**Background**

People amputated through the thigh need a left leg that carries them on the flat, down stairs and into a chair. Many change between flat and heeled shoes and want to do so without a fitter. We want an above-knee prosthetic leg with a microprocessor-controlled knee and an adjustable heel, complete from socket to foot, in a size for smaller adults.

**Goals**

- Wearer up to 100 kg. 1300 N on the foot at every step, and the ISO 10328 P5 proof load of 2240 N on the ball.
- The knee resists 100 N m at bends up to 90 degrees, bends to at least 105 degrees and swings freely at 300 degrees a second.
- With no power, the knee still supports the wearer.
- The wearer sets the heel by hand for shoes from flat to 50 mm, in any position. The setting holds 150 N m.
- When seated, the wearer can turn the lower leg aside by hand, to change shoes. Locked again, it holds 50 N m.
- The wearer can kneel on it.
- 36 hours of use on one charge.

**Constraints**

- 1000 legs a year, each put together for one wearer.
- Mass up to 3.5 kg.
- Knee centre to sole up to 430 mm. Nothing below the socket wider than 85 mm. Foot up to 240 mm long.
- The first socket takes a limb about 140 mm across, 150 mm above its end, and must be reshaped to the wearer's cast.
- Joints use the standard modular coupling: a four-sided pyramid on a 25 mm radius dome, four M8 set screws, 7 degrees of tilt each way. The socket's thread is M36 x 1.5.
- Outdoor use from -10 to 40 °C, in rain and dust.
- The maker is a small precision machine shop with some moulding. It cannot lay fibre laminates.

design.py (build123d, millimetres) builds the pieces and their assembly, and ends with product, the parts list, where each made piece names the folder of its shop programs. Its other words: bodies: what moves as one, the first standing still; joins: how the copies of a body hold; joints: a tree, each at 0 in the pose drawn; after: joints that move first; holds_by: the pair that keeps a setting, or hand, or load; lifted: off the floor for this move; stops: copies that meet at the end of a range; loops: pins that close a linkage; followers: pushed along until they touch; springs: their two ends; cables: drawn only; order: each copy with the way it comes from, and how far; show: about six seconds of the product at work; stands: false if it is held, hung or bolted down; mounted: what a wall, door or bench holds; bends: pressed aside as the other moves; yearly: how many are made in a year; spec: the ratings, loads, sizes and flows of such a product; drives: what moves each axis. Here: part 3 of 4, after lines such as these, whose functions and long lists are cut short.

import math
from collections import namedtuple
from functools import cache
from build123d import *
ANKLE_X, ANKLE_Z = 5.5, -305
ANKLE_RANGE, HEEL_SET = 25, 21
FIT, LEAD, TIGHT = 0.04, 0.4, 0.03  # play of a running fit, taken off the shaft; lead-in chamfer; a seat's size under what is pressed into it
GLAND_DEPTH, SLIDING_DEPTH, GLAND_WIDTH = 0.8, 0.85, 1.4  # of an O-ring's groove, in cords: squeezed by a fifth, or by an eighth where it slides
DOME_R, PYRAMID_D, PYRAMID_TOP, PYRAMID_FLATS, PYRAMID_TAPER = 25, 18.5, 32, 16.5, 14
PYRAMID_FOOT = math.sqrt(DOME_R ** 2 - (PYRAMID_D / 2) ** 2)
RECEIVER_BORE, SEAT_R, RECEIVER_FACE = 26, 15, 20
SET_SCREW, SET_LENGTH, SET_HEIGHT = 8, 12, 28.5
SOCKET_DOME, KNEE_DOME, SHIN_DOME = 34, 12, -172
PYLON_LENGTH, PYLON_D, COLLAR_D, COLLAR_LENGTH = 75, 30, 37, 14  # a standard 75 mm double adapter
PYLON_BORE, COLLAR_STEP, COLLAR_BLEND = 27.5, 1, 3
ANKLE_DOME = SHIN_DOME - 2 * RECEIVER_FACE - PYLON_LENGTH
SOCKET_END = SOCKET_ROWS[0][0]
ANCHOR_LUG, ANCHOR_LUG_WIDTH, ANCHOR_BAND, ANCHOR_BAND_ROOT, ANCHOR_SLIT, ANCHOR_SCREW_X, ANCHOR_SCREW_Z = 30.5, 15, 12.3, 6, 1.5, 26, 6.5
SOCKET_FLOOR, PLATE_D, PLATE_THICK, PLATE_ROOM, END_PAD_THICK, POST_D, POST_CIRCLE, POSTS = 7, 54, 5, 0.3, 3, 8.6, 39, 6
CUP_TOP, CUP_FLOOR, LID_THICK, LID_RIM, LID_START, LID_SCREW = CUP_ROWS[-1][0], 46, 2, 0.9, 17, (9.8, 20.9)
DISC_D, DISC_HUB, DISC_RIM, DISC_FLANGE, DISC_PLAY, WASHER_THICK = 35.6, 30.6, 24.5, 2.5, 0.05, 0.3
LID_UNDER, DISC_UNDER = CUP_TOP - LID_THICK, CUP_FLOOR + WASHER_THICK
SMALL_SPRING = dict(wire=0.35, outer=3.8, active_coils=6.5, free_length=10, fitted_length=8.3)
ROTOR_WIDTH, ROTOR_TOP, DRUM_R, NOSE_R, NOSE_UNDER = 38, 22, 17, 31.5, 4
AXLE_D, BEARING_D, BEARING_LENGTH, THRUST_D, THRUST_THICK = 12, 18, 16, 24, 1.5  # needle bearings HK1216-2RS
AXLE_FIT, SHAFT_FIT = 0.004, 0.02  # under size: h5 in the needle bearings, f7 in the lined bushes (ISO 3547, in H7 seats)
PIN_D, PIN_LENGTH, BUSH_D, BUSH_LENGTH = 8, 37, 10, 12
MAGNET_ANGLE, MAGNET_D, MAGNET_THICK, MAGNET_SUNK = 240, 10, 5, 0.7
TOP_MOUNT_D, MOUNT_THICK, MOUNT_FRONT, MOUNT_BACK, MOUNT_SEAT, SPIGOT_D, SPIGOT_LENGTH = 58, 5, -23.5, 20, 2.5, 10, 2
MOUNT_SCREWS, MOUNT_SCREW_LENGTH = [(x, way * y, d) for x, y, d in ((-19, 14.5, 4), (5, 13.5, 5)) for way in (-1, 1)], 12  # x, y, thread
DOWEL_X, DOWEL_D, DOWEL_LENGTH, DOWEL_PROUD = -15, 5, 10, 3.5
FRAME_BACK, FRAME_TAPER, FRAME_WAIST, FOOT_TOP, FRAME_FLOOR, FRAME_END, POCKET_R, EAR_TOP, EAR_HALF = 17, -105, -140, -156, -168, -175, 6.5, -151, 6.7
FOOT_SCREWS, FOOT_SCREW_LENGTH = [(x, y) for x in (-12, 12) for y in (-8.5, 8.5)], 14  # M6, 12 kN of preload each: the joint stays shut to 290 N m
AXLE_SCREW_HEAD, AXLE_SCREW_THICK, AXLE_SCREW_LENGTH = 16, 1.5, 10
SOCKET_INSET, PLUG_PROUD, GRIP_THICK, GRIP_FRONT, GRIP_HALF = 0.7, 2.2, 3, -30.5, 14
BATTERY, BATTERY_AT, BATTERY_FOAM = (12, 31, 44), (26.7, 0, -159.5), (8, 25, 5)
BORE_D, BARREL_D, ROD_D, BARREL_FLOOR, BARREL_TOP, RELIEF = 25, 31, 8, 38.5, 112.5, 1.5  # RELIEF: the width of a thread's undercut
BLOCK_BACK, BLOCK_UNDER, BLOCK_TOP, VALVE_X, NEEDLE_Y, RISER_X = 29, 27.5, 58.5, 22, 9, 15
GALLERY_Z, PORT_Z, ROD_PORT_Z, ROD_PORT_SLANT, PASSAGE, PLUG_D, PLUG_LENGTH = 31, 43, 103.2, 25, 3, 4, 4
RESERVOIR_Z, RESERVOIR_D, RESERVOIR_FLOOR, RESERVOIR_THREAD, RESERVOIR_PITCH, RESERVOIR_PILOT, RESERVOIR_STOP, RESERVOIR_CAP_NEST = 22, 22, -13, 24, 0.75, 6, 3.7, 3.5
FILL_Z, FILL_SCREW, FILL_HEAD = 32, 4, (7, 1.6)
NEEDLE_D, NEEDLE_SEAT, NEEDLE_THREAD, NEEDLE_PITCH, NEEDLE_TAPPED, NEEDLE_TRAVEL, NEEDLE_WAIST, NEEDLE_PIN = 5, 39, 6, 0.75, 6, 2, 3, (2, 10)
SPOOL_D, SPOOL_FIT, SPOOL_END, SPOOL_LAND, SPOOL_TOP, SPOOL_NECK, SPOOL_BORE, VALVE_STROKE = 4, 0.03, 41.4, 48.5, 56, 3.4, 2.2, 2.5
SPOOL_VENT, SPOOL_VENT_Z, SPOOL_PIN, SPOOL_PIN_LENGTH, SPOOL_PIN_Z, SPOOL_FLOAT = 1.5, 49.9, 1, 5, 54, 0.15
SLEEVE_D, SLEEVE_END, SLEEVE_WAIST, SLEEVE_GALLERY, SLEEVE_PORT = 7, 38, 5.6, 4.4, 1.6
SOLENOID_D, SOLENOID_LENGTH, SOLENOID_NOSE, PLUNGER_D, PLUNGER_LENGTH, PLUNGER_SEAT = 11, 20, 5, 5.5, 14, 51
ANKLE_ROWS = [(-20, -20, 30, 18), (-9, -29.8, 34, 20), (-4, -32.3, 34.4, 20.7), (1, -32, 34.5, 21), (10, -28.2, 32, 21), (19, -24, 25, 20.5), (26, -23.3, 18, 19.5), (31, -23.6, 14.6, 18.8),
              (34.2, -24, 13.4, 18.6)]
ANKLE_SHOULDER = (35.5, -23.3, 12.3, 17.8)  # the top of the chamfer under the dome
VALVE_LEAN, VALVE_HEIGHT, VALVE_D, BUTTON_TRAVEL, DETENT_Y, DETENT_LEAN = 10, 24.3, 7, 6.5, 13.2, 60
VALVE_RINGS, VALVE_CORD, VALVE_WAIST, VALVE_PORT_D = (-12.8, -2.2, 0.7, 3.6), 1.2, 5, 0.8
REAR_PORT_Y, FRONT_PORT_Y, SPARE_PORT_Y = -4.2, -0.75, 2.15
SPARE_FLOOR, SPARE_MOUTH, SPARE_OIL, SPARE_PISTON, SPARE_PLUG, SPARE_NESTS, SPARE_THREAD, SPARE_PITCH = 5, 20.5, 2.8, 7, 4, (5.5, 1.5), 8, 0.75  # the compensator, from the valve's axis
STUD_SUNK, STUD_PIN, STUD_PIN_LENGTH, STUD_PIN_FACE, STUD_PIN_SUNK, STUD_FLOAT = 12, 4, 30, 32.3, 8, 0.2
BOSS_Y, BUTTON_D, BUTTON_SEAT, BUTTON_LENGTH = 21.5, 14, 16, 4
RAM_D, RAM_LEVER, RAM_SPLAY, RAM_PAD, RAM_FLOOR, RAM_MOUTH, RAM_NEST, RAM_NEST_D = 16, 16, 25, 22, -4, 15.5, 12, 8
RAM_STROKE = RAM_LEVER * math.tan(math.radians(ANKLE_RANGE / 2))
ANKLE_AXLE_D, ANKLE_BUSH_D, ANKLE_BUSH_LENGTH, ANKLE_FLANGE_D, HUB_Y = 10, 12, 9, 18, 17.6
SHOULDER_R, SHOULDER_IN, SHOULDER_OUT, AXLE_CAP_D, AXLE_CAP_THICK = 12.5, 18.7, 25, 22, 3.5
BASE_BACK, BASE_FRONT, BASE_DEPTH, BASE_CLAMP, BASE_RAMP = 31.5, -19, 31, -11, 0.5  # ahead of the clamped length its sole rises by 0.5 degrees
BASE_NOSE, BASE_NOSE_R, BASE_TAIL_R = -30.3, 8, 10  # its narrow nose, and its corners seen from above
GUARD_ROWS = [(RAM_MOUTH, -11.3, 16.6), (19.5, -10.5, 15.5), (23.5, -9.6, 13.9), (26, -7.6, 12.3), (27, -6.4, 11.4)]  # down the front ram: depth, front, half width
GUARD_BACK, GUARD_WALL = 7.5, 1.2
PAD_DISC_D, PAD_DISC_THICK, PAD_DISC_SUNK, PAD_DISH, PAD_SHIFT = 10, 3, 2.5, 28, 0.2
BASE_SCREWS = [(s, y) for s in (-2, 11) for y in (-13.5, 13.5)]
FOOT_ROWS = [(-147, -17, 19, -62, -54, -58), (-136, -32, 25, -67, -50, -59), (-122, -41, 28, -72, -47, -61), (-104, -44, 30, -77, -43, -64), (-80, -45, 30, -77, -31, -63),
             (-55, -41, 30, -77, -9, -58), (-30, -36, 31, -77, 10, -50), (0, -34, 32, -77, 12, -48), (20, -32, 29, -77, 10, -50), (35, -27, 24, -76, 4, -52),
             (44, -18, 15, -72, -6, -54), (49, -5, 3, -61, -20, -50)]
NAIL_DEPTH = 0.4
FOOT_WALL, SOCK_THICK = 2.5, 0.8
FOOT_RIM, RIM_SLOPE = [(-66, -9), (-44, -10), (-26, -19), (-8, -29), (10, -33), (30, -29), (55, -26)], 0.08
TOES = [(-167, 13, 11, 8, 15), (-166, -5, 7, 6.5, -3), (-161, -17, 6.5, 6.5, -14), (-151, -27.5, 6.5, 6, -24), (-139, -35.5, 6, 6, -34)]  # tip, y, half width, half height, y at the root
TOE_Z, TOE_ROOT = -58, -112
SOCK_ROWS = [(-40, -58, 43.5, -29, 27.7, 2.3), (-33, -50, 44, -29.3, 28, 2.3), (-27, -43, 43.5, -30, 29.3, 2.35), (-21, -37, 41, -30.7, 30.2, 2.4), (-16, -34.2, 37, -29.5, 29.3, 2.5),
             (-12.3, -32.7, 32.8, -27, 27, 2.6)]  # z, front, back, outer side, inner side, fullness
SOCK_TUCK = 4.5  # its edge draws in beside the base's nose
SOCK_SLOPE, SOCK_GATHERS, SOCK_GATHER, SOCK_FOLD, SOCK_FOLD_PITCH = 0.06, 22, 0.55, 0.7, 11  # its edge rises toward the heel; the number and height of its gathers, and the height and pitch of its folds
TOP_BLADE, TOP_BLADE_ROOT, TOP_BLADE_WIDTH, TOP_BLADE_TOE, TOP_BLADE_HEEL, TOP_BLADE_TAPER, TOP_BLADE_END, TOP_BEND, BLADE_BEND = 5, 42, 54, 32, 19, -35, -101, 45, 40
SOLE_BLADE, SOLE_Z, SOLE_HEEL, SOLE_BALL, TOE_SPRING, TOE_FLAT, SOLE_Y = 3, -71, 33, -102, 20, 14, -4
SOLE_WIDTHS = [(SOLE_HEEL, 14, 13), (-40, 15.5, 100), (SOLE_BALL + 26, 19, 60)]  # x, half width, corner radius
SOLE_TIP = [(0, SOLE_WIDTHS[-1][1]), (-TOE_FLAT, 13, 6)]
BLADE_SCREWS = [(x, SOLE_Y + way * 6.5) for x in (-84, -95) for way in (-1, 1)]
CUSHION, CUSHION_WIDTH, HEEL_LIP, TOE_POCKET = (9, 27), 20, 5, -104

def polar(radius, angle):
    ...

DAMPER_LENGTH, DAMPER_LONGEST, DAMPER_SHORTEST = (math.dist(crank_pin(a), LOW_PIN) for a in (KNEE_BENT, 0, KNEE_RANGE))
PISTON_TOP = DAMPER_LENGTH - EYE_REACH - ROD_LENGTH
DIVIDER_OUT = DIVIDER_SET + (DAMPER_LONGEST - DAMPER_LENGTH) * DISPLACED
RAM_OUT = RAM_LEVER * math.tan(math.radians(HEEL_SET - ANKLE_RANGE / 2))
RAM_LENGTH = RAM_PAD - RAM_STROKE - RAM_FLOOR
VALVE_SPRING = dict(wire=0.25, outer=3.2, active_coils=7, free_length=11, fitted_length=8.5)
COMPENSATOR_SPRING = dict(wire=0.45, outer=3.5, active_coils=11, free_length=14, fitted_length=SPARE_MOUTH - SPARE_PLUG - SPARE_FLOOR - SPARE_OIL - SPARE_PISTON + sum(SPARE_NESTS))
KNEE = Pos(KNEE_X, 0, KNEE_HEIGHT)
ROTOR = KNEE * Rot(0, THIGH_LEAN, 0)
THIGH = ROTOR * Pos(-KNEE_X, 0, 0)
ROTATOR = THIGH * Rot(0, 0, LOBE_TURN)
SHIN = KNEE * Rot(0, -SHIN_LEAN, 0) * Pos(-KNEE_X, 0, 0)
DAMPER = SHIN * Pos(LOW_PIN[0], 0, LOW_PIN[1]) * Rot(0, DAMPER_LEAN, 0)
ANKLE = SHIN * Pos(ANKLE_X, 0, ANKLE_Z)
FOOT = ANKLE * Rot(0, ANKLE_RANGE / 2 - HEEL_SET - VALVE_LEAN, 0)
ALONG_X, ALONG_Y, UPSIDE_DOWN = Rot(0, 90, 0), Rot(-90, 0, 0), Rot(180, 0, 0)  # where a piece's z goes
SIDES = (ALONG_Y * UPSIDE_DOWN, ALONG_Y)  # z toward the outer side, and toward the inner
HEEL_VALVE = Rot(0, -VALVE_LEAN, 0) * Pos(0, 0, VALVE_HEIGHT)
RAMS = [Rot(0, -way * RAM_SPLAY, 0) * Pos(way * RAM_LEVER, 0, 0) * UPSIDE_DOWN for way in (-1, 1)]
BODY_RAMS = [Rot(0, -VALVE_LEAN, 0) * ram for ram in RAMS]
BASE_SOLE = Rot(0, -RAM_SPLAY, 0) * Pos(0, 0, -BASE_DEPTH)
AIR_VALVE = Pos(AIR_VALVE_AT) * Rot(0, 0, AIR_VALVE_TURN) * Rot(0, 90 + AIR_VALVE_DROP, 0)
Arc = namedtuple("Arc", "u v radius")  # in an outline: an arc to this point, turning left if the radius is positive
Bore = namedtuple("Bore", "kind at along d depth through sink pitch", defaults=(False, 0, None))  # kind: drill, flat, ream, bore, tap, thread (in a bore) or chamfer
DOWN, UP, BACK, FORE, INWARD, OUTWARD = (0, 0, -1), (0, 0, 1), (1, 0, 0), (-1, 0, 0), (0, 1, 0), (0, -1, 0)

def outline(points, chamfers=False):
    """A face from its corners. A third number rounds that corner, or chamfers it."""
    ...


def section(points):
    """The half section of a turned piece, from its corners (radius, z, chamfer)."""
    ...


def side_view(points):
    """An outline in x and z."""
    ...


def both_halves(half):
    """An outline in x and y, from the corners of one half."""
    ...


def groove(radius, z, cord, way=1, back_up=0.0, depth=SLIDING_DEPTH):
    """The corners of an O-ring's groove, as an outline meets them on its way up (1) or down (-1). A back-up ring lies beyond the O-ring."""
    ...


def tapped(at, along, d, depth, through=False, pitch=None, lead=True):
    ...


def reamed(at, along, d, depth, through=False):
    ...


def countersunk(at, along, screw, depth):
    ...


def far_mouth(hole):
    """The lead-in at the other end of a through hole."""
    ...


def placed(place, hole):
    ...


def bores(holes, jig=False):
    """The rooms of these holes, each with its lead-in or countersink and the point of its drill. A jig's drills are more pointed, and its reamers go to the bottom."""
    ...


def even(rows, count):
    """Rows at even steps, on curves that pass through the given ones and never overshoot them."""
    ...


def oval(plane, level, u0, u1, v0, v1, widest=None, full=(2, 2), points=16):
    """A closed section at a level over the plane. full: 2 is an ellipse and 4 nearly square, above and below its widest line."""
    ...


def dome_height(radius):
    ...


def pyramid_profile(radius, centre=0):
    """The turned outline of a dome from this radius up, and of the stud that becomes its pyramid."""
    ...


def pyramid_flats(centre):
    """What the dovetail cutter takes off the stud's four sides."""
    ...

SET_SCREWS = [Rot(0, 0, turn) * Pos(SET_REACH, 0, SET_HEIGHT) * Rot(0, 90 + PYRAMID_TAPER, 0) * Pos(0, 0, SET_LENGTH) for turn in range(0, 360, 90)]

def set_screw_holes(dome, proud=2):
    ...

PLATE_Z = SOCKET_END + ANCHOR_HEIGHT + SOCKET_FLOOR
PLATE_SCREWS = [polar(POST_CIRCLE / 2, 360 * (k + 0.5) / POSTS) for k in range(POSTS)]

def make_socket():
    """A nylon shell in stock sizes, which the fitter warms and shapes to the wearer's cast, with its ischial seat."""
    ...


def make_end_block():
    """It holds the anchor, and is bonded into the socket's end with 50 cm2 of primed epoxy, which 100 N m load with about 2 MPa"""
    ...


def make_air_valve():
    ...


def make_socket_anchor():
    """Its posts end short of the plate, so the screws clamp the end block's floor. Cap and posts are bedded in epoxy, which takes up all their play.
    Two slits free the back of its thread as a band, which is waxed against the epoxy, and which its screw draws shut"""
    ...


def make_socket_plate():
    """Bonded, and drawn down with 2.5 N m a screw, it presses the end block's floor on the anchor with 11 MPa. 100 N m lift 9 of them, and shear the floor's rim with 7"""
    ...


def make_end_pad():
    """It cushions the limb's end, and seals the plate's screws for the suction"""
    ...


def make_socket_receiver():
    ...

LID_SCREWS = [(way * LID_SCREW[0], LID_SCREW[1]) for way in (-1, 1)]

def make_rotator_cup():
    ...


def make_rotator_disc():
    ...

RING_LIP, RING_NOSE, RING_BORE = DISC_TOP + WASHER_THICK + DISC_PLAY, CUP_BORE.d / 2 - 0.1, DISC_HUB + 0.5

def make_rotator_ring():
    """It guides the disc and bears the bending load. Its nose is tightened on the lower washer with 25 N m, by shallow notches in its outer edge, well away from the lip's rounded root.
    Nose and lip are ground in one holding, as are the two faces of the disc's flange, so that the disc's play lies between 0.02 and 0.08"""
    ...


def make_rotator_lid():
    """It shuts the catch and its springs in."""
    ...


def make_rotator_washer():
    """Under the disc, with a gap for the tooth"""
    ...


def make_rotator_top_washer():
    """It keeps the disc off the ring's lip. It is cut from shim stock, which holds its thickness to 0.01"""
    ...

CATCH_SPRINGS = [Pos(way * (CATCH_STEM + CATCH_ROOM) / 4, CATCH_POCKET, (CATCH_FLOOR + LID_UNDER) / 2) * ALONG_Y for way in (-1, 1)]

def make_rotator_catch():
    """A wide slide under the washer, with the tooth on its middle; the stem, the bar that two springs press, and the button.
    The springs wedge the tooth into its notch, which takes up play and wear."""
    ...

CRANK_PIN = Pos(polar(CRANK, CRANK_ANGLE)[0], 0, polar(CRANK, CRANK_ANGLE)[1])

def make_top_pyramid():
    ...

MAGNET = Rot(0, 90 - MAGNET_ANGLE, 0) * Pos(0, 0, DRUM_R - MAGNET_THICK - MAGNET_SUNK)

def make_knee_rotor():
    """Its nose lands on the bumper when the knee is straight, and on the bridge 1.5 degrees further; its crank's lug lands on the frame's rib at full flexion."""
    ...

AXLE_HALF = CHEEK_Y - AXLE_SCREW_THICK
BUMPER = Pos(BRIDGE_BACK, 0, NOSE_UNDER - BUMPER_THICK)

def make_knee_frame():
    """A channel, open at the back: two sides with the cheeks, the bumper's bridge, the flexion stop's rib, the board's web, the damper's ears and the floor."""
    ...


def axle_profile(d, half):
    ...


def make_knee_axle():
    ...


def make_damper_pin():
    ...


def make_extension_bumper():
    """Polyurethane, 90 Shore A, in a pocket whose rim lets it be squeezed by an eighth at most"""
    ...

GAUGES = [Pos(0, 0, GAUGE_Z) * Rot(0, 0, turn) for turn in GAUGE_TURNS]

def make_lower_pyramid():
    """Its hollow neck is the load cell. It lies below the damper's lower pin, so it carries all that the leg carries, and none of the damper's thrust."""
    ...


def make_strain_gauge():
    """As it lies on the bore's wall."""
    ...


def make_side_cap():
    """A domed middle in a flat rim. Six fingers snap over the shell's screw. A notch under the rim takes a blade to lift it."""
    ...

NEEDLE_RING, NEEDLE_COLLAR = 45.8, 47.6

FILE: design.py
NEEDLE_R, NEEDLE_THREAD_FROM, NEEDLE_TOP = NEEDLE_D / 2 - FIT / 2, BLOCK_TOP - 5.2, BLOCK_TOP
NEEDLE = [(0, NEEDLE_SEAT - 0.7), (1.39, NEEDLE_SEAT - 0.7), (1.7, NEEDLE_SEAT + 1.5), (1.7, NEEDLE_RING - 1.7), (NEEDLE_R, NEEDLE_RING - 1.7, 0.3), *groove(NEEDLE_R, NEEDLE_RING, 1, depth=GLAND_DEPTH),
          (NEEDLE_R, NEEDLE_COLLAR), (NEEDLE_WAIST / 2, NEEDLE_COLLAR), (NEEDLE_WAIST / 2, NEEDLE_THREAD_FROM), (NEEDLE_THREAD / 2, NEEDLE_THREAD_FROM, 0.6), (NEEDLE_THREAD / 2, NEEDLE_TOP, 0.5), (0, NEEDLE_TOP)]
NEEDLE_SLOT = (1, 1.2)


def make_valve_needle():
    """Its short taper meters the first turn finely, and leaves the seat in the second. A pin beside its waist stops it in the third, with its ring still deep in the reamed bore."""
    with BuildPart() as needle:
        revolve(section(NEEDLE), Axis.Z)
        with Locations((0, 0, NEEDLE_TOP)):
            Box(NEEDLE_THREAD, NEEDLE_SLOT[0], 2 * NEEDLE_SLOT[1], mode=Mode.SUBTRACT)
    return needle.part


SLEEVE = [(SPOOL_D / 2, SLEEVE_END), (SLEEVE_D / 2, SLEEVE_END, LEAD), (SLEEVE_D / 2, PORT_Z - SLEEVE_GALLERY / 2), (SLEEVE_WAIST / 2, PORT_Z - SLEEVE_GALLERY / 2),
          (SLEEVE_WAIST / 2, PORT_Z + SLEEVE_GALLERY / 2), (SLEEVE_D / 2, PORT_Z + SLEEVE_GALLERY / 2), (SLEEVE_D / 2, PLUNGER_SEAT), (SPOOL_D / 2, PLUNGER_SEAT, 0.2)]
SLEEVE_HOLES = [placed(Rot(0, 0, turn), Bore("drill", (SLEEVE_WAIST / 2, 0, PORT_Z), FORE, SLEEVE_PORT, SLEEVE_WAIST, True)) for turn in (45, 135)]

def make_valve_sleeve():
    """Its waist leads the oil round to four opposed ports, so that no pressure pushes the spool sideways."""
    with BuildPart() as sleeve:
        revolve(section(SLEEVE), Axis.Z)
        add(bores(SLEEVE_HOLES), mode=Mode.SUBTRACT)
    return sleeve.part


SPOOL = [(SPOOL_BORE / 2, SPOOL_END), (SPOOL_D / 2 - SPOOL_FIT / 2, SPOOL_END, 0.1), (SPOOL_D / 2 - SPOOL_FIT / 2, SPOOL_LAND), (SPOOL_NECK / 2, SPOOL_LAND + 0.3), (SPOOL_NECK / 2, SPOOL_TOP, 0.2), (SPOOL_BORE / 2, SPOOL_TOP)]
SPOOL_HOLES = [Bore("drill", (0, SPOOL_NECK / 2, z), OUTWARD, d, SPOOL_NECK, True) for d, z in ((SPOOL_VENT, SPOOL_VENT_Z), (SPOOL_PIN + 2 * SPOOL_FLOAT, SPOOL_PIN_Z - SPOOL_FLOAT))]


def make_swing_spool():
    """Its bore and the vent in its neck join both ends of the plunger to the gallery. It hangs loosely on the plunger's pin, so only the sleeve guides it."""
    with BuildPart() as spool:
        revolve(section(SPOOL), Axis.Z)
        add(bores(SPOOL_HOLES), mode=Mode.SUBTRACT)
    return spool.part


PLUNGER_TOP = PLUNGER_SEAT + PLUNGER_LENGTH


def make_solenoid():
    pole, nest, r = PLUNGER_TOP + VALVE_STROKE, PLUNGER_TOP + VALVE_SPRING["fitted_length"], PLUNGER_D / 2 + 0.04
    with BuildPart() as case:
        revolve(section([(r, BLOCK_TOP - SOLENOID_NOSE), (4, BLOCK_TOP - SOLENOID_NOSE, 0.5), (4, BLOCK_TOP), (SOLENOID_D / 2, BLOCK_TOP), (SOLENOID_D / 2, BLOCK_TOP + SOLENOID_LENGTH, 0.8),
                         (0, BLOCK_TOP + SOLENOID_LENGTH), (0, nest), (1.8, nest), (1.8, pole), (r, pole)]), Axis.Z)
    return case.part


def make_solenoid_plunger():
    seat, roof = SPOOL_NECK / 2 + 0.2, SPOOL_TOP + 1
    with BuildPart() as plunger:
        revolve(section([(seat, PLUNGER_SEAT), (PLUNGER_D / 2, PLUNGER_SEAT), (PLUNGER_D / 2, PLUNGER_TOP), (SPOOL_BORE / 2, PLUNGER_TOP), (SPOOL_BORE / 2, roof), (seat, roof)]), Axis.Z)
        with Locations(Pos(0, 0, SPOOL_PIN_Z) * ALONG_Y):
            Cylinder(SPOOL_PIN / 2 - 0.005, PLUNGER_D + 1, mode=Mode.SUBTRACT)
    return plunger.part


# ======== Pylon: one receiver at each end, from its lower dome's centre

PYLON_ENDS = (RECEIVER_FACE, RECEIVER_FACE + PYLON_LENGTH)
PYLON_DOMES = [Pos(), Pos(0, 0, sum(PYLON_ENDS)) * UPSIDE_DOWN]
COLLARS = (PYLON_ENDS[0] + COLLAR_LENGTH - 1, PYLON_ENDS[1] - COLLAR_LENGTH + 1)  # their inner ends
TUBE = (COLLARS[0] + COLLAR_STEP + COLLAR_BLEND, COLLARS[1] - COLLAR_STEP - COLLAR_BLEND)
PYLON = [Arc(SEAT_R, PYLON_ENDS[0], -DOME_R), (COLLAR_D / 2, PYLON_ENDS[0], 1), (COLLAR_D / 2, COLLARS[0]), (COLLAR_D / 2 - 2 * COLLAR_STEP, COLLARS[0] + COLLAR_STEP), Arc(PYLON_D / 2, TUBE[0], -4),
         (PYLON_D / 2, TUBE[1]), Arc(COLLAR_D / 2 - 2 * COLLAR_STEP, COLLARS[1] - COLLAR_STEP, -4), (COLLAR_D / 2, COLLARS[1]), (COLLAR_D / 2, PYLON_ENDS[1], 1), (SEAT_R, PYLON_ENDS[1]),
         Arc(RECEIVER_BORE / 2, sum(PYLON_ENDS) - dome_height(RECEIVER_BORE / 2), -DOME_R), (RECEIVER_BORE / 2, TUBE[1] + 1), (PYLON_BORE / 2, TUBE[1] - 1), (PYLON_BORE / 2, TUBE[0] + 1),
         (RECEIVER_BORE / 2, TUBE[0] - 1), (RECEIVER_BORE / 2, dome_height(RECEIVER_BORE / 2))]
PYLON_HOLES = [hole for dome in PYLON_DOMES for hole in set_screw_holes(dome)]


def make_pylon():
    """Each collar has a bevel, and a hollow blend into the tube. 150 N m bend the tube with 190 MPa."""
    with BuildPart() as pylon:
        revolve(section(PYLON), Axis.Z)
        add(bores(PYLON_HOLES), mode=Mode.SUBTRACT)
    return pylon.part


# ======== Ankle. Two rams bear on the base, before and behind the axle. Their oil meets in the valve: pushed in from the outer side, its waist joins both ports and the compensator's,
# and the foot tilts; pushed back, O-rings stand between the three and the heel height is locked. 150 N m give 9.4 kN on a ram, and 470 bar.
# At each push the compensator makes up what has seeped or shrunk (110 mm3), or takes what has swelled (65 mm3), at 2 bar. The ankle is filled under vacuum through its bore.
# The spool's four rings drag 8 to 16 N together, and the detent holds it with about 10. A ram's ring drags 6 to 11 N, against 35 N or more from its spring and the compensator.

ANKLE_TOP = Pos(-ANKLE_X, 0, ANKLE_DOME - ANKLE_Z)
DETENT = HEEL_VALVE * Pos(0, DETENT_Y, 0) * Rot(0, DETENT_LEAN + VALVE_LEAN, 0)  # z points from the valve to the plunger's slot
DETENT_D, DETENT_LENGTH, DETENT_BALL, DETENT_DEPTH, DETENT_STROKE, DETENT_FACE = 4, 9, 2.5, 0.5, 0.8, 10.5
ANKLE_BORES = [reamed((0, HUB_Y, 0), OUTWARD, ANKLE_BUSH_D, 2 * HUB_Y, True), placed(HEEL_VALVE, reamed((0, BUTTON_SEAT, 0), OUTWARD, VALVE_D, 2 * BUTTON_SEAT, True)),
               *(placed(HEEL_VALVE, Bore("flat", (0, way * BOSS_Y, 0), (0, -way, 0), BUTTON_D + 0.5, BOSS_Y - BUTTON_SEAT)) for way in (-1, 1))]
RAM_BORES = [placed(ram, Bore("bore", (0, 0, RAM_MOUTH), DOWN, RAM_D, RAM_MOUTH - RAM_FLOOR, False, RAM_D + 2 * LEAD)) for ram in BODY_RAMS]
PORT_OFFSET, PORT_DEPTH = RAM_LEVER - polar(VALVE_HEIGHT, RAM_SPLAY)[1], polar(VALVE_HEIGHT, RAM_SPLAY)[0] + RAM_FLOOR
PORT_STEPS = [(2, 0, PORT_DEPTH - VALVE_D + 1), (VALVE_PORT_D, PORT_DEPTH - VALVE_D + 1, VALVE_D / 2)]  # diameter, start, depth: narrower than the cord that passes over it
COMPENSATOR = HEEL_VALVE * Rot(0, VALVE_LEAN, 0) * Pos(0, SPARE_PORT_Y) * ALONG_X
STUD_PIN_PLACE = ANKLE_TOP * Pos(-STUD_PIN_LENGTH / 2, 0, PYRAMID_FOOT - STUD_PIN_SUNK) * ALONG_X
STUD_SEAT = placed(ANKLE_TOP, Bore("bore", (0, 0, PYRAMID_FOOT), DOWN, PYRAMID_D, STUD_SUNK + 0.3, False, PYRAMID_D + 2 * LEAD))
COMPENSATOR_HOLES = [placed(COMPENSATOR, hole) for hole in (
    Bore("flat", (0, 0, SPARE_MOUTH + 10), DOWN, SPARE_THREAD + 0.5, 10), Bore("flat", (0, 0, SPARE_MOUTH), DOWN, VALVE_D - 0.2, SPARE_MOUTH - SPARE_FLOOR),
    Bore("ream", (0, 0, SPARE_MOUTH), DOWN, VALVE_D, SPARE_MOUTH - SPARE_FLOOR - 1.9), tapped((0, 0, SPARE_MOUTH), DOWN, SPARE_THREAD, SPARE_PLUG + 1.2, pitch=SPARE_PITCH, lead=False))]
BUTTON_BOSS = [(0, 0), (11, 0), (11, BOSS_Y - 4.5), Arc(8.8, BOSS_Y - 0.8, -4.5), Arc(8, BOSS_Y, 0.8), (0, BOSS_Y)]  # it flares into the side
ANKLE_HOLES = [*(placed(ram, Bore("drill", (way * PORT_OFFSET, -y, RAM_FLOOR - start), DOWN, d, depth))
                 for way, y, ram in zip((1, -1), (FRONT_PORT_Y, REAR_PORT_Y), BODY_RAMS) for d, start, depth in PORT_STEPS),
               placed(COMPENSATOR, Bore("drill", (0, 0, SPARE_FLOOR), DOWN, VALVE_PORT_D, VALVE_D / 2)),
               placed(STUD_PIN_PLACE, Bore("ream", (0, 0, STUD_PIN_FACE), DOWN, STUD_PIN - TIGHT, STUD_PIN_FACE + 0.3)),
               placed(DETENT, tapped((0, 0, DETENT_FACE), DOWN, DETENT_D, DETENT_FACE - 2, True, lead=False))]
ANKLE_SPOTS = [placed(STUD_PIN_PLACE, Bore("flat", (0, 0, STUD_PIN_FACE + 5), DOWN, STUD_PIN + 1, 5)), placed(DETENT, Bore("flat", (0, 0, DETENT_FACE + 12), DOWN, DETENT_D + 1, 12))]


@cache
def ankle_form():
    """The body before its holes."""
    underside = [(-way * 50, -(RAM_MOUTH - 50 * polar(1, RAM_SPLAY)[1]) / polar(1, RAM_SPLAY)[0]) for way in (-1, 1)]
    swing = ANKLE_RANGE / 2 + 2
    with BuildPart() as body:
        add(Solid.make_loft([oval(Plane.XY, z, front, back, -half, half, full=(2.3, 2.3)) for z, front, back, half in even(ANKLE_ROWS, 18)]))
        add(Solid.make_loft([oval(Plane.XY, z, front, back, -half, half, full=(2.3, 2.3)) for z, front, back, half in (ANKLE_ROWS[-1], ANKLE_SHOULDER)], ruled=True))
        add(ANKLE_TOP * Solid.revolve(section([(0, 14), (17.6, 14), *pyramid_profile(17.6)[:2], (0, PYRAMID_FOOT)]), 360, Axis.Z))
        for side in SIDES:
            add(HEEL_VALVE * side * Solid.revolve(section(BUTTON_BOSS), 360, Axis.Z))
        extrude(Rot(0, -VALVE_LEAN, 0) * side_view([underside[0], (0, -RAM_MOUTH / polar(1, RAM_SPLAY)[0]), underside[1], (underside[1][0], -50), (underside[0][0], -50)]), 30, both=True, mode=Mode.SUBTRACT)
        r = SHOULDER_R + 0.7
        room = [polar(r, swing), Arc(*polar(r, 180 - swing), r), (-polar(r, swing)[0] - polar(30, swing)[1], polar(r, swing)[1] - polar(30, swing)[0]), (polar(r, swing)[0] + polar(30, swing)[1], polar(r, swing)[1] - polar(30, swing)[0])]
        for way in (-1, 1):  # for the base's shoulders to swing in
            extrude(Pos(0, way * HUB_Y) * Rot(0, -VALVE_LEAN, 0) * side_view(room), 10, dir=(0, way, 0), mode=Mode.SUBTRACT)
    return body.part


def make_ankle_body():
    with BuildPart() as body:
        add(ankle_form())
        for room in bores(ANKLE_BORES + [far_mouth(hole) for hole in ANKLE_BORES[:2]] + RAM_BORES + [STUD_SEAT] + COMPENSATOR_HOLES + ANKLE_SPOTS) + bores(ANKLE_HOLES, jig=True):
            add(room, mode=Mode.SUBTRACT)
    return body.part


STUD_R = (PYRAMID_D - FIT) / 2
STUD = [(0, PYRAMID_FOOT - STUD_SUNK), (STUD_R, PYRAMID_FOOT - STUD_SUNK, 0.8), (STUD_R, PYRAMID_TOP, 0.8), (0, PYRAMID_TOP)]
STUD_HOLES = [Bore("drill", (PYRAMID_D / 2, 0, PYRAMID_FOOT - STUD_PIN_SUNK), FORE, STUD_PIN + STUD_FLOAT, PYRAMID_D, True)]


def make_ankle_pyramid():
    """It slides into the body's dome, wet with retaining compound, and is free to turn and rise until the pin has lined it up. Bond and pin each bear the set screws' pull"""
    with BuildPart() as stud:
        revolve(section(STUD), Axis.Z)
        add(pyramid_flats(0) + bores(STUD_HOLES), mode=Mode.SUBTRACT)
    return stud.part


BASE_TOP, BASE_CORNER = RAM_PAD + PAD_DISC_THICK - PAD_DISC_SUNK, 4.2
BASE_BORE = reamed((0, SHOULDER_OUT, 0), OUTWARD, ANKLE_AXLE_D, 2 * SHOULDER_OUT, True)
PADS = [ram * Pos(way * PAD_SHIFT, 0, RAM_PAD) for ram, way in zip(RAMS, (-1, 1))]
PAD_SEATS = [placed(pad, Bore("bore", (0, 0, BASE_TOP - RAM_PAD), UP, PAD_DISC_D - TIGHT, PAD_DISC_SUNK)) for pad in PADS]
BASE_HOLES = [placed(BASE_SOLE, tapped((s, y, 0), UP, 5, BASE_DEPTH - BASE_TOP, through=True)) for s, y in BASE_SCREWS]


def on_sole(along, up=0.0):
    """x and z of a point, from the sloping sole of the base."""
    point = (BASE_SOLE * Pos(along, 0, up)).position
    return point.X, point.Z


def base_plan():
    return both_halves([(BASE_NOSE - FIT, BASE_NOSE_R, BASE_NOSE_R - 1), (-SHOULDER_R, BASE_NOSE_R, BASE_CORNER), (-SHOULDER_R, SHOULDER_IN + FIT), (BASE_BACK + FIT, SHOULDER_IN + FIT, BASE_TAIL_R)])


def make_ankle_base():
    """A round-ended cradle with a pad under each ram, between two shoulders. The front of its sole is relieved, to leave the blade free."""
    c, s = polar(1, RAM_SPLAY)
    top = lambda x: (x, (abs(x) * s - BASE_TOP) / c)
    sole = lambda x: (x, (x * s - BASE_DEPTH) / c)
    ramp = lambda x: (x, on_sole(BASE_CLAMP)[1] - (on_sole(BASE_CLAMP)[0] - x) * math.tan(math.radians(RAM_SPLAY - BASE_RAMP)))
    with BuildPart() as base:
        extrude(side_view([top(0), (*top(BASE_NOSE), 0.5), (BASE_NOSE, top(BASE_NOSE)[1] - 5, 6), (*ramp(BASE_FRONT), 2), on_sole(BASE_CLAMP), (*sole(BASE_BACK), 1), (*top(BASE_BACK), 1)]), SHOULDER_IN, both=True)
        extrude(base_plan(), 2 * BASE_DEPTH, both=True, mode=Mode.INTERSECT)
        for way in (-1, 1):
            shoulder = side_view([ramp(-SHOULDER_R), on_sole(BASE_CLAMP), sole(SHOULDER_R), (SHOULDER_R, SHOULDER_R, SHOULDER_R), (-SHOULDER_R, SHOULDER_R, SHOULDER_R)])
            extrude(Pos(0, way * SHOULDER_IN) * shoulder, SHOULDER_OUT - SHOULDER_IN, dir=(0, way, 0))
        for ram in RAMS:  # each pad's face runs on past the other, for the cutter's corners
            with BuildSketch(Plane(ram * Pos(0, 0, BASE_TOP))):
                RectangleRounded(2 * (RAM_LEVER + BASE_TOP * s / c + BASE_CORNER), 2 * SHOULDER_IN, BASE_CORNER)
            extrude(amount=-BASE_DEPTH, mode=Mode.SUBTRACT)
        add(bores([BASE_BORE] + PAD_SEATS + BASE_HOLES), mode=Mode.SUBTRACT)
    return base.part


def guard_form(wall=0.0):
    return Solid.make_loft([oval(Plane.XY, z, front + wall, 2 * GUARD_BACK + 1 - front - wall, wall - half, half - wall) for z, front, half in even(GUARD_ROWS, 8)])


def make_ram_guard():
    """A rubber skirt, bonded under the body's front. It rounds that off, and keeps the sock from the ram that stands out at a high heel. At a low heel the base's nose rises into it, and bulges it by 1.5 mm."""
    with BuildPart() as guard:
        add(guard_form())
        add(guard_form(GUARD_WALL).split(Plane.XY.offset(RAM_MOUTH + GUARD_WALL)), mode=Mode.SUBTRACT)
        with BuildSketch():
            SlotCenterPoint((GUARD_BACK, 0), (0, 0), RAM_D + 2 * LEAD)
        extrude(amount=RAM_MOUTH + 2 * GUARD_WALL, mode=Mode.SUBTRACT)
        split(bisect_by=Plane.YZ.offset(GUARD_BACK), keep=Keep.BOTTOM)
        split(bisect_by=Plane((ANKLE * BODY_RAMS[0]).inverse() * FOOT * RAMS[0] * Pos(0, 0, BASE_TOP)), keep=Keep.BOTTOM)
    return guard.part


ANKLE_AXLE = axle_profile(ANKLE_AXLE_D - SHAFT_FIT, SHOULDER_OUT)
ANKLE_AXLE_HOLES = [tapped((0, 0, way * SHOULDER_OUT), (0, 0, -way), 5, 9.8) for way in (-1, 1)]


def make_ankle_axle():
    with BuildPart() as axle:
        revolve(section(ANKLE_AXLE), Axis.Z)
        add(bores(ANKLE_AXLE_HOLES), mode=Mode.SUBTRACT)
    return axle.part


AXLE_CAP = [(0, 0), (AXLE_CAP_D / 2, 0), (AXLE_CAP_D / 2, 1), Arc(AXLE_CAP_D / 2 - 2.5, AXLE_CAP_THICK, 2.5), (0, AXLE_CAP_THICK)]
AXLE_CAP_HOLES = [countersunk((0, 0, AXLE_CAP_THICK), DOWN, 5, AXLE_CAP_THICK)]


def make_axle_cap():
    with BuildPart() as cap:
        revolve(section(AXLE_CAP), Axis.Z)
        add(bores(AXLE_CAP_HOLES), mode=Mode.SUBTRACT)
    return cap.part


RAM_RING, BACK_UP = 3, 1
RAM = [(0, RAM_NEST), (RAM_NEST_D / 2 - 0.5, RAM_NEST), Arc(RAM_NEST_D / 2, RAM_NEST - 0.5, -0.5), (RAM_NEST_D / 2, 0, LEAD), (RAM_D / 2 - FIT / 2, 0, LEAD), *groove(RAM_D / 2 - FIT / 2, RAM_RING, 1.5, back_up=BACK_UP),
       (RAM_D / 2 - FIT / 2, RAM_LENGTH - RAM_PAD + math.sqrt(RAM_PAD ** 2 - (RAM_D / 2 - FIT / 2) ** 2)), Arc(0, RAM_LENGTH, RAM_PAD)]


def make_ankle_ram():
    """Its nose has the radius of the pad's distance from the axle, so one ram gives just the oil that the other takes"""
    with BuildPart() as ram:
        revolve(section(RAM), Axis.Z)
    return ram.part


DISH_RIM = math.sqrt(PAD_DISH ** 2 - (PAD_DISC_D / 2 - LEAD) ** 2) - PAD_DISH
RAM_DISC = [(0, 0), Arc(PAD_DISC_D / 2 - LEAD, DISH_RIM, -PAD_DISH), (PAD_DISC_D / 2, DISH_RIM), (PAD_DISC_D / 2, PAD_DISC_THICK, LEAD), (0, PAD_DISC_THICK)]


def make_ram_pad():
    """Hardened, and dished for the ram's nose and its grease: 1.2 GPa at a step, 1.3 at 150 N m"""
    with BuildPart() as pad:
        revolve(section(RAM_DISC), Axis.Z)
    return pad.part


VALVE_ENDS, VALVE_R = (-BUTTON_SEAT - BUTTON_TRAVEL, BUTTON_SEAT), VALVE_D / 2 - FIT / 2
DETENT_GROOVES = [corner for z in (DETENT_Y - BUTTON_TRAVEL, DETENT_Y) for corner in ((VALVE_R, z - 1.1), (VALVE_R - DETENT_DEPTH, z - 0.5), (VALVE_R - DETENT_DEPTH, z + 0.5), (VALVE_R, z + 1.1))]
WAIST_ENDS = (VALVE_RINGS[0] + 1.7, VALVE_RINGS[1] - 1.7)
HEEL_SPOOL = [(0, VALVE_ENDS[0]), (VALVE_R, VALVE_ENDS[0], LEAD), *groove(VALVE_R, VALVE_RINGS[0], VALVE_CORD),
              (VALVE_R, WAIST_ENDS[0]), (VALVE_WAIST / 2, WAIST_ENDS[0]), (VALVE_WAIST / 2, WAIST_ENDS[1]), (VALVE_R, WAIST_ENDS[1]),
              *(corner for z in VALVE_RINGS[1:] for corner in groove(VALVE_R, z, VALVE_CORD)), *DETENT_GROOVES, (VALVE_R, VALVE_ENDS[1], LEAD), (0, VALVE_ENDS[1])]
HEEL_SPOOL_HOLES = [tapped((0, 0, end), (0, 0, way), 4, 7.1) for end, way in zip(VALVE_ENDS, (1, -1))]


def make_heel_spool():
    with BuildPart() as spool:
        revolve(section(HEEL_SPOOL), Axis.Z)
        add(bores(HEEL_SPOOL_HOLES), mode=Mode.SUBTRACT)
    return spool.part


SPARE_RING, SPARE_BACK_UP, SPARE_NEST_D = 3.2, 0.8, COMPENSATOR_SPRING["outer"] + 0.2
COMPENSATOR_PISTON = [(0, 0), (VALVE_R - 0.2, 0, LEAD), (VALVE_R - 0.2, 1.9), (VALVE_R, 2.1), *groove(VALVE_R, SPARE_RING, 1, back_up=SPARE_BACK_UP), (VALVE_R, SPARE_PISTON),
                      (SPARE_NEST_D / 2, SPARE_PISTON), (SPARE_NEST_D / 2, SPARE_PISTON - SPARE_NESTS[0]), (0, SPARE_PISTON - SPARE_NESTS[0])]
COMPENSATOR_PLUG = [(0.5, SPARE_NESTS[1]), (SPARE_NEST_D / 2, SPARE_NESTS[1]), (SPARE_NEST_D / 2, 0), (SPARE_THREAD / 2, 0, 0.5), (SPARE_THREAD / 2, SPARE_PLUG), (0.5, SPARE_PLUG)]


def make_compensator_piston():
    with BuildPart() as piston:
        revolve(section(COMPENSATOR_PISTON), Axis.Z)
    return piston.part


def make_compensator_plug():
    """Vented, and slotted for a screwdriver."""
    with BuildPart() as plug:
        revolve(section(COMPENSATOR_PLUG), Axis.Z)
        with Locations((0, 0, SPARE_PLUG)):
            Box(SPARE_THREAD, NEEDLE_SLOT[0], 2 * NEEDLE_SLOT[1], mode=Mode.SUBTRACT)
    return plug.part


BUTTON = [(0, 0), (BUTTON_D / 2, 0, LEAD), (BUTTON_D / 2, BUTTON_LENGTH, 2), (0, BUTTON_LENGTH)]
BUTTON_HOLES = [countersunk((0, 0, BUTTON_LENGTH), DOWN, 4, BUTTON_LENGTH)]
BUTTONS = [HEEL_VALVE * Pos(0, end) * side for end, side in zip(VALVE_ENDS, SIDES)]


def make_heel_button():
    with BuildPart() as button:
        revolve(section(BUTTON), Axis.Z)
        add(bores(BUTTON_HOLES), mode=Mode.SUBTRACT)
    return button.part



SOLE_TOP = SOLE_Z + SOLE_BLADE
TOP_BLADE_HOLES = [*(placed(BASE_SOLE, countersunk((s, y, -TOP_BLADE), UP, 5, TOP_BLADE)) for s, y in BASE_SCREWS), *(tapped((x, y, SOLE_TOP), UP, 4, TOP_BLADE, True) for x, y in BLADE_SCREWS)]
SOLE_BLADE_HOLES = [countersunk((x, y, SOLE_Z), UP, 4, SOLE_BLADE) for x, y in BLADE_SCREWS]


BEND_START = (SOLE_TOP * polar(1, RAM_SPLAY)[0] + BASE_DEPTH + TOP_BLADE) / polar(1, RAM_SPLAY)[1] - (TOP_BEND + TOP_BLADE) * math.tan(math.radians(RAM_SPLAY / 2))  # in x
BEND_END = BEND_START * polar(1, RAM_SPLAY)[0] + (SOLE_TOP + TOP_BEND + TOP_BLADE) * polar(1, RAM_SPLAY)[1]  # along the base's sole
TOE_SIDES = (SOLE_Y - TOP_BLADE_TOE / 2, SOLE_Y + TOP_BLADE_TOE / 2)
LEAF = [(BEND_END, TOE_SIDES[0]), (TOP_BLADE_TAPER, -TOP_BLADE_WIDTH / 2, 60), (TOP_BLADE_HEEL, -TOP_BLADE_ROOT / 2, 9), (TOP_BLADE_HEEL, TOP_BLADE_ROOT / 2, 9),
        (TOP_BLADE_TAPER, TOP_BLADE_WIDTH / 2, 60), (BEND_END, TOE_SIDES[1])]
LEAF_TOE = [(BEND_START, TOE_SIDES[1]), (TOP_BLADE_END, TOE_SIDES[1], 5), (TOP_BLADE_END, TOE_SIDES[0], 5), (BEND_START, TOE_SIDES[0])]


def make_top_blade():
    """A leaf that is widest under the base's nose and narrows toward the toe, so that it is strained evenly. 1000 N on the ball bend it by 4.6 mm; from 430 N it rests on the base's ramp.
    A step of 1300 N gives 650 MPa, which it bears for life. The proof load of 2240 N gives 1100 MPa, and it yields at 1450."""
    with BuildPart() as blade:
        extrude(Pos(0, 0, SOLE_TOP) * outline(LEAF_TOE), TOP_BLADE)
        revolve(blade.faces().sort_by(Axis.X)[-1], Axis((BEND_START, 0, SOLE_TOP + TOP_BEND + TOP_BLADE), OUTWARD), RAM_SPLAY)
        extrude(BASE_SOLE * outline(LEAF), -TOP_BLADE)
        add(bores(TOP_BLADE_HOLES), mode=Mode.SUBTRACT)
    return blade.part


@cache
def sole_form():
    """From the heel to the toes, where it curves up."""
    bend = Pos(SOLE_BALL, 0, SOLE_TOP + BLADE_BEND)
    wide = SOLE_WIDTHS[-1][1]
    end = Pos(SOLE_BALL, SOLE_Y, SOLE_Z) * Face.make_rect(2 * wide, SOLE_BLADE, Plane.YZ.shift_origin((0, 0, SOLE_BLADE / 2)))
    with BuildPart() as blade:
        extrude(Pos(0, SOLE_Y, SOLE_Z) * both_halves(SOLE_WIDTHS + [(SOLE_BALL, wide)]), SOLE_BLADE)
        revolve(end, Axis(bend.position, INWARD), TOE_SPRING)
        extrude(bend * Rot(0, TOE_SPRING, 0) * Pos(0, SOLE_Y, -BLADE_BEND - SOLE_BLADE) * both_halves(SOLE_TIP), SOLE_BLADE)
    return blade.part


def make_sole_blade():
    """It leads the heel, and bends with the cushion at every step."""
    with BuildPart() as blade:
        add(sole_form())
        add(bores(SOLE_BLADE_HOLES), mode=Mode.SUBTRACT)
    return blade.part


def make_heel_cushion():
    """A wedge of polyurethane, 80 Shore A, drawn lying. It is bonded to the top blade only: the sole blade swings away from it at toe-off"""
    c, s = polar(1, RAM_SPLAY)
    top = [(x, (x * s - BASE_DEPTH - TOP_BLADE) / c) for x in CUSHION]
    with BuildPart() as cushion:
        extrude(outline([(CUSHION[1], SOLE_TOP), top[1], top[0], (0, SOLE_TOP)]), CUSHION_WIDTH)
    return cushion.part


def toe(tip, y, wide, high, root_y):
    rows = [(tip + wide - polar(wide, a)[0], y, polar(wide, a)[1], polar(high, a)[1], TOE_Z) for a in (12, 35, 62, 90)]
    rows += [((tip + wide + TOE_ROOT) / 2, (y + root_y) / 2, wide + 1, high + 2, TOE_Z - 0.5), (TOE_ROOT, root_y, wide, high + 2, TOE_Z - 3)]
    return Solid.make_loft([oval(Plane.YZ, x, c - w, c + w, z - h, z + h, points=8) for x, c, w, h, z in even(rows, 14)])


def nail(tip, y, wide, high, root_y):
    """The shallow bed of a toe's nail."""
    with BuildPart() as bed:
        with BuildSketch(Plane.XY.offset(TOE_Z + 1)):
            with Locations((tip + 0.9 * wide, y)):
                RectangleRounded(1.15 * wide, 1.1 * wide, 0.42 * wide)
        extrude(amount=high)
        add(Pos(0, 0, -NAIL_DEPTH) * toe(tip, y, wide, high, root_y), mode=Mode.SUBTRACT)
    return bed.part


def over_rim(rise=0.0):
    """All that lies above the foot shell's opening."""
    rim = [Vector(x, -60, z + rise + 60 * RIM_SLOPE) for x, z in FOOT_RIM]
    corners = [rim[-1], rim[-1] + (0, 0, 60), rim[0] + (0, 0, 60), rim[0]]
    return Solid.extrude(Face(Wire([Edge.make_spline(rim), *(Edge.make_line(a, b) for a, b in zip(corners, corners[1:]))])), (0, 120, -120 * RIM_SLOPE))


@cache
def foot_form():
    with BuildPart() as foot:
        add(Solid.make_loft([oval(Plane.YZ, *row, full=(2.2, 3)) for row in even(FOOT_ROWS, 30)]))
        for sizes in TOES:
            add(toe(*sizes))
            add(nail(*sizes), mode=Mode.SUBTRACT)
        add(over_rim(), mode=Mode.SUBTRACT)
    return foot.part


def foot_inside(wall):
    heel = FOOT_ROWS[-1][0]
    rows = [(x - wall * (max(x, 0) / heel) ** 3, outer + wall, inner - wall, sole + wall, top - 1.3 * wall, widest) for x, outer, inner, sole, top, widest in FOOT_ROWS[1:]]
    return Solid.make_loft([oval(Plane.YZ, *row, full=(2.2, 3)) for row in even(rows, 28)])


@cache
def foot_room():
    """The hollow in the foot shell, with a seat for the sole blade, a snug pocket round its toe and a lip over its heel"""
    with BuildPart() as room:
        add(foot_inside(FOOT_WALL))
        extrude(side_view([(-160, 0), (TOE_POCKET - 25, 0), (TOE_POCKET, SOLE_TOP - 1), (SOLE_HEEL - HEEL_LIP, SOLE_TOP - 1), (SOLE_HEEL - HEEL_LIP, SOLE_TOP + 2), (60, SOLE_TOP + 22), (60, -90), (-160, -90)]),
                60, both=True, mode=Mode.SUBTRACT)
        add(sole_form())
    return room.part


def make_foot_shell():
    """Skin-coloured, with 4 to 6 mm of sole under the blade."""
    with BuildPart() as shell:
        add(foot_form())
        add(foot_room(), mode=Mode.SUBTRACT)
    return shell.part


def sock_sections(wall=0.0):
    """Smooth inside the foot shell; above its rim it is gathered, and lies in slanting folds."""
    sections, count = [], 4 * SOCK_GATHERS
    for z, front, back, outer, inner, full in even(SOCK_ROWS, 13):
        bunched, ring = math.exp(-((z - SOCK_ROWS[3][0]) / 7) ** 2), []
        for k in range(count):
            c, s = polar(1, 360 * k / count)
            r = (abs(c) ** full + abs(s) ** full) ** (-1 / full)
            out = SOCK_GATHER * (0.3 + bunched) * math.cos(k * math.pi / 2 + z / 8) + SOCK_FOLD * bunched * math.sin(2 * math.pi * z / SOCK_FOLD_PITCH - 5 * c) - wall * (1 + bunched / 2)
            out -= SOCK_TUCK * math.exp(-((c + 0.8) / 0.15) ** 2 - ((z - SOCK_ROWS[-1][0]) / 12) ** 2)
            x, y = (front + back) / 2 + ((back - front) / 2 + out) * r * c, (outer + inner) / 2 + ((inner - outer) / 2 + out) * r * s
            ring.append((x, y, z + SOCK_SLOPE * x))
        sections.append(Wire([Edge.make_spline(ring, periodic=True, parameters=list(range(count + 1)))]))
    return sections


def make_foot_sock():
    """The black knitted sock between blades and shell. It bunches above the shell's rim, and its elastic edge grips the ankle's base."""
    outside, inside = sock_sections(), sock_sections(SOCK_THICK)
    with BuildPart() as sock:
        add(Solid(Shell([*Shell.make_loft(outside).faces(), *Shell.make_loft(inside).faces(), *(Face(outside[end], [inside[end]]) for end in (0, -1))])))
    return sock.part


# ======== Springs and bought parts

def make_ring(bore, d, length):
    """A coil spring, bush, bearing or washer."""
    with BuildPart() as ring:
        Cylinder(d / 2, length, align=(Align.CENTER, Align.CENTER, Align.MIN))
        if bore:
            Cylinder(bore / 2, 2 * length, mode=Mode.SUBTRACT)
    return ring.part


def make_spring(sizes):
    return make_ring(sizes["outer"] - 2 * sizes["wire"], sizes["outer"], sizes["fitted_length"])


def make_o_ring(bore, cord):
    with BuildPart() as ring:
        Torus((bore + cord) / 2, cord / 2)
    return ring.part


def make_split_ring(bore, d, length):
    with BuildPart() as ring:
        add(make_ring(bore, d, length))
        Box(d, 0.3, 2 * length, align=(Align.MIN, Align.CENTER, Align.CENTER), mode=Mode.SUBTRACT)  # its scarf joint
    return ring.part


def make_screw(d, length, head, key, socket):
    """A shank under a head (its corners), with a hexagon socket from the head's top."""
    with BuildPart() as screw:
        revolve(section([(0, -length), (d / 2, -length, 0.08 * d), *head, (0, head[-1][1])]), Axis.Z)
        with BuildSketch(Plane.XY.offset(head[-1][1])):
            RegularPolygon(key / 2, 6, major_radius=False)
        extrude(amount=-socket, mode=Mode.SUBTRACT)
    return screw.part


def make_cap_screw(d, length):
    head, key = {2.5: (4.5, 2), 4: (7, 3), 5: (8.5, 4), 6: (10, 5)}[d]
    return make_screw(d, length, [(d / 2, 0), (head / 2, 0), (head / 2, d, 0.08 * d)], key, 0.55 * d)


def make_sunk_screw(d, length):
    return make_screw(d, length, [(d / 2, -0.62 * d), (1.12 * d, 0)], {2: 1.3, 3: 2, 4: 2.5, 5: 3}[d], 0.45 * d)

def make_button_screw(length):
    return make_screw(2.5, length, [(1.25, 0), (2.35, 0), (2.35, 0.2), Arc(0.95, 1.4, 2)], 1.5, 1)


def make_set_screw():
    return make_screw(SET_SCREW, SET_LENGTH, [(SET_SCREW / 2, 0)], 4, 4.6)


def make_axle_screw():
    return make_screw(6, AXLE_SCREW_LENGTH, [(3, 0), (AXLE_SCREW_HEAD / 2, 0), (AXLE_SCREW_HEAD / 2, AXLE_SCREW_THICK, LEAD)], 3, 3)


def make_fill_screw():
    return make_screw(FILL_SCREW, FILL_SCREW, [(FILL_SCREW / 2, 0), (FILL_HEAD[0] / 2, 0), (FILL_HEAD[0] / 2, FILL_HEAD[1], LEAD)], 2, 2)


def make_dowel(d, length):
    with BuildPart() as dowel:
        revolve(section([(0, 0), (d / 2, 0, d / 10), (d / 2, length, d / 10), (0, length)]), Axis.Z)
    return dowel.part


def make_flanged_bush():
    inner, outer = (ANKLE_AXLE_D + SHAFT_FIT) / 2, (ANKLE_BUSH_D + TIGHT) / 2
    with BuildPart() as bush:
        revolve(section([(inner, 1 - ANKLE_BUSH_LENGTH), (outer, 1 - ANKLE_BUSH_LENGTH, LEAD), (outer, 0), (ANKLE_FLANGE_D / 2, 0), (ANKLE_FLANGE_D / 2, 1), (inner, 1)]), Axis.Z)
    return bush.part


def make_ball_plunger():
    with BuildPart() as plunger:
        add(make_ring(0, DETENT_D, DETENT_LENGTH))
        Cylinder((DETENT_BALL + FIT) / 2, 2 * (DETENT_BALL - DETENT_DEPTH + DETENT_STROKE), mode=Mode.SUBTRACT)
    return plunger.part


def make_plunger_ball():
    with BuildPart() as ball:
        Sphere(DETENT_BALL / 2)
    return ball.part


def make_battery():
    with BuildPart() as battery:
        Box(*BATTERY)
        fillet(battery.edges().filter_by(Axis.Z), 2.5)
    return battery.part


def make_lead_plug(poles):
    """What stands out of its socket of a keyed JST SH plug."""
    with BuildPart() as plug:
        Box(poles + 2, PLUG_PROUD, 2.8, align=(Align.CENTER, Align.MAX, Align.MIN))
    return plug.part


def make_block(sizes):
    """A contact block or socket."""
    with BuildPart() as block:
        Box(*sizes, align=(Align.CENTER, Align.CENTER, Align.MIN))
    return block.part


# ======== Places of what moves in the damper and the ankle

ROD_PLACE = DAMPER * Pos(0, 0, PISTON_TOP)
EYE_PLACE = DAMPER * Pos(0, 0, DAMPER_LENGTH)
GLAND_PLACE = DAMPER * Pos(0, 0, BARREL_TOP)
RESERVOIR = DAMPER * Pos(0, 0, RESERVOIR_Z) * ALONG_Y
DIVIDER_PLACE = RESERVOIR * Pos(0, 0, RESERVOIR_FLOOR + DIVIDER_OUT)
SWING_VALVE = DAMPER * Pos(VALVE_X, 0, 0)
RAM_PLACES = [ANKLE * ram * Pos(0, 0, RAM_FLOOR + RAM_STROKE + way * RAM_OUT) for ram, way in zip(BODY_RAMS, (1, -1))]
HEEL_SPOOL_PLACE = ANKLE * HEEL_VALVE * ALONG_Y
BALL_PLACE = ANKLE * DETENT * Pos(0, 0, VALVE_R - DETENT_DEPTH + DETENT_BALL / 2)
SPARE_PLACE = ANKLE * COMPENSATOR * Pos(0, 0, SPARE_FLOOR + SPARE_OIL)
SPARE_SPRING_PLACE = SPARE_PLACE * Pos(0, 0, SPARE_PISTON - SPARE_NESTS[0])
PYLON_PLACE = SHIN * Pos(0, 0, ANKLE_DOME)
DOMES = [THIGH * Pos(0, 0, SOCKET_DOME), THIGH * Pos(0, 0, KNEE_DOME), PYLON_PLACE * PYLON_DOMES[1], PYLON_PLACE]

if __name__ == "__main__":
    set_screw, plug = make_set_screw(), make_ring(0, PLUG_D + TIGHT, PLUG_LENGTH)
    small_spring, pin, bush = make_spring(SMALL_SPRING), make_damper_pin(), make_ring(PIN_D + SHAFT_FIT, BUSH_D + TIGHT, BUSH_LENGTH)
    screw_m2, screw_m4, screw_m5, cap_m4 = make_sunk_screw(2, 6), make_sunk_screw(4, 10), make_sunk_screw(5, 12), make_cap_screw(4, 8)
    bearing, thrust, axle_screw = make_ring(AXLE_D + 0.03, BEARING_D, BEARING_LENGTH), make_ring(AXLE_D + 0.1, THRUST_D, THRUST_THICK), make_axle_screw()
    foot_screw, gauge, board_screw, side_cap = make_cap_screw(6, FOOT_SCREW_LENGTH), make_strain_gauge(), make_button_screw(6), make_side_cap()
    needle, needle_ring, needle_pin = make_valve_needle(), make_o_ring(3.2, 1), make_dowel(*NEEDLE_PIN)
    mount_screws = {d: make_cap_screw(d, MOUNT_SCREW_LENGTH) for d in (4, 5)}
    ram, ram_ring, ram_pad, spool_ring = make_ankle_ram(), make_o_ring(13, 1.5), make_ram_pad(), make_o_ring(4.8, VALVE_CORD)
    back_up, blade_screw = make_split_ring(13.5, RAM_D, BACK_UP), make_sunk_screw(4, 8)
    button, ankle_bush, axle_cap = make_heel_button(), make_flanged_bush(), make_axle_cap()
    assembly = Compound(children=[
        THIGH * make_socket(),  # Socket-1
        THIGH * make_end_block(),  # End block-1
        THIGH * AIR_VALVE * make_air_valve(),  # Air valve-1
        THIGH * Pos(0, 0, SOCKET_END) * make_socket_anchor(),  # Socket anchor-1
        THIGH * Pos(ANCHOR_SCREW_X, ANCHOR_LUG_WIDTH / 2, SOCKET_END + ANCHOR_SCREW_Z) * ALONG_Y * make_cap_screw(5, 14),  # Anchor screw-1
        THIGH * Pos(0, 0, PLATE_Z) * make_socket_plate(),  # Socket plate-1
        *[THIGH * Pos(x, y, PLATE_Z + PLATE_THICK) * screw_m5 for x, y in PLATE_SCREWS],  # Plate screw
        THIGH * Pos(0, 0, PLATE_Z + PLATE_THICK) * make_end_pad(),  # End pad-1
        DOMES[0] * make_socket_receiver(),  # Socket receiver-1
        *[dome * screw * set_screw for dome in DOMES for screw in SET_SCREWS],  # Set screw
        THIGH * make_rotator_disc(),  # Rotator disc-1
        ROTATOR * make_rotator_cup(),  # Rotator cup-1
        ROTATOR * Pos(0, 0, CUP_FLOOR) * make_rotator_washer(),  # Rotator washer-1
        ROTATOR * Pos(0, 0, RING_LIP - WASHER_THICK) * make_rotator_top_washer(),  # Rotator top washer-1
        ROTATOR * make_rotator_catch(),  # Rotator catch-1
        *[ROTATOR * place * small_spring for place in CATCH_SPRINGS],  # Small spring
        ROTATOR * make_rotator_ring(),  # Rotator ring-1
        ROTATOR * Pos(0, 0, LID_UNDER) * make_rotator_lid(),  # Rotator lid-1
        *[ROTATOR * Pos(x, y, CUP_TOP) * screw_m2 for x, y in LID_SCREWS],  # Lid screw
        THIGH * make_top_pyramid(),  # Top pyramid-1
        *[THIGH * Pos(x, y, ROTOR_TOP + MOUNT_SEAT) * mount_screws[d] for x, y, d in MOUNT_SCREWS[:2]],  # Front mount screw
        *[THIGH * Pos(x, y, ROTOR_TOP + MOUNT_SEAT) * mount_screws[d] for x, y, d in MOUNT_SCREWS[2:]],  # Rear mount screw
        THIGH * Pos(DOWEL_X, 0, ROTOR_TOP + DOWEL_PROUD - DOWEL_LENGTH) * make_dowel(DOWEL_D, DOWEL_LENGTH),  # Mount dowel-1
        ROTOR * make_knee_rotor(),  # Knee rotor-1
        *[ROTOR * side * Pos(0, 0, ROTOR_WIDTH / 2 - BEARING_LENGTH) * bearing for side in SIDES],  # Needle bearing
        *[ROTOR * side * Pos(0, 0, ROTOR_WIDTH / 2) * thrust for side in SIDES],  # Thrust washer
        ROTOR * MAGNET * make_ring(0, MAGNET_D, MAGNET_THICK),  # Magnet-1
        *[place * ALONG_Y * pin for place in (ROTOR * CRANK_PIN, DAMPER)],  # Damper pin
        SHIN * make_knee_frame(),  # Knee frame-1
        KNEE * ALONG_Y * make_knee_axle(),  # Knee axle-1
        *[KNEE * side * Pos(0, 0, AXLE_HALF) * axle_screw for side in SIDES],  # Axle screw
        SHIN * BUMPER * make_extension_bumper(),  # Extension bumper-1
        *[SHIN * place * gauge for place in GAUGES],  # Strain gauge
        *[SHIN * Pos(x, y, FRAME_FLOOR) * foot_screw for x, y in FOOT_SCREWS],  # Pyramid screw
        SHIN * Pos(0, 0, SHIN_DOME) * UPSIDE_DOWN * make_lower_pyramid(),  # Lower pyramid-1
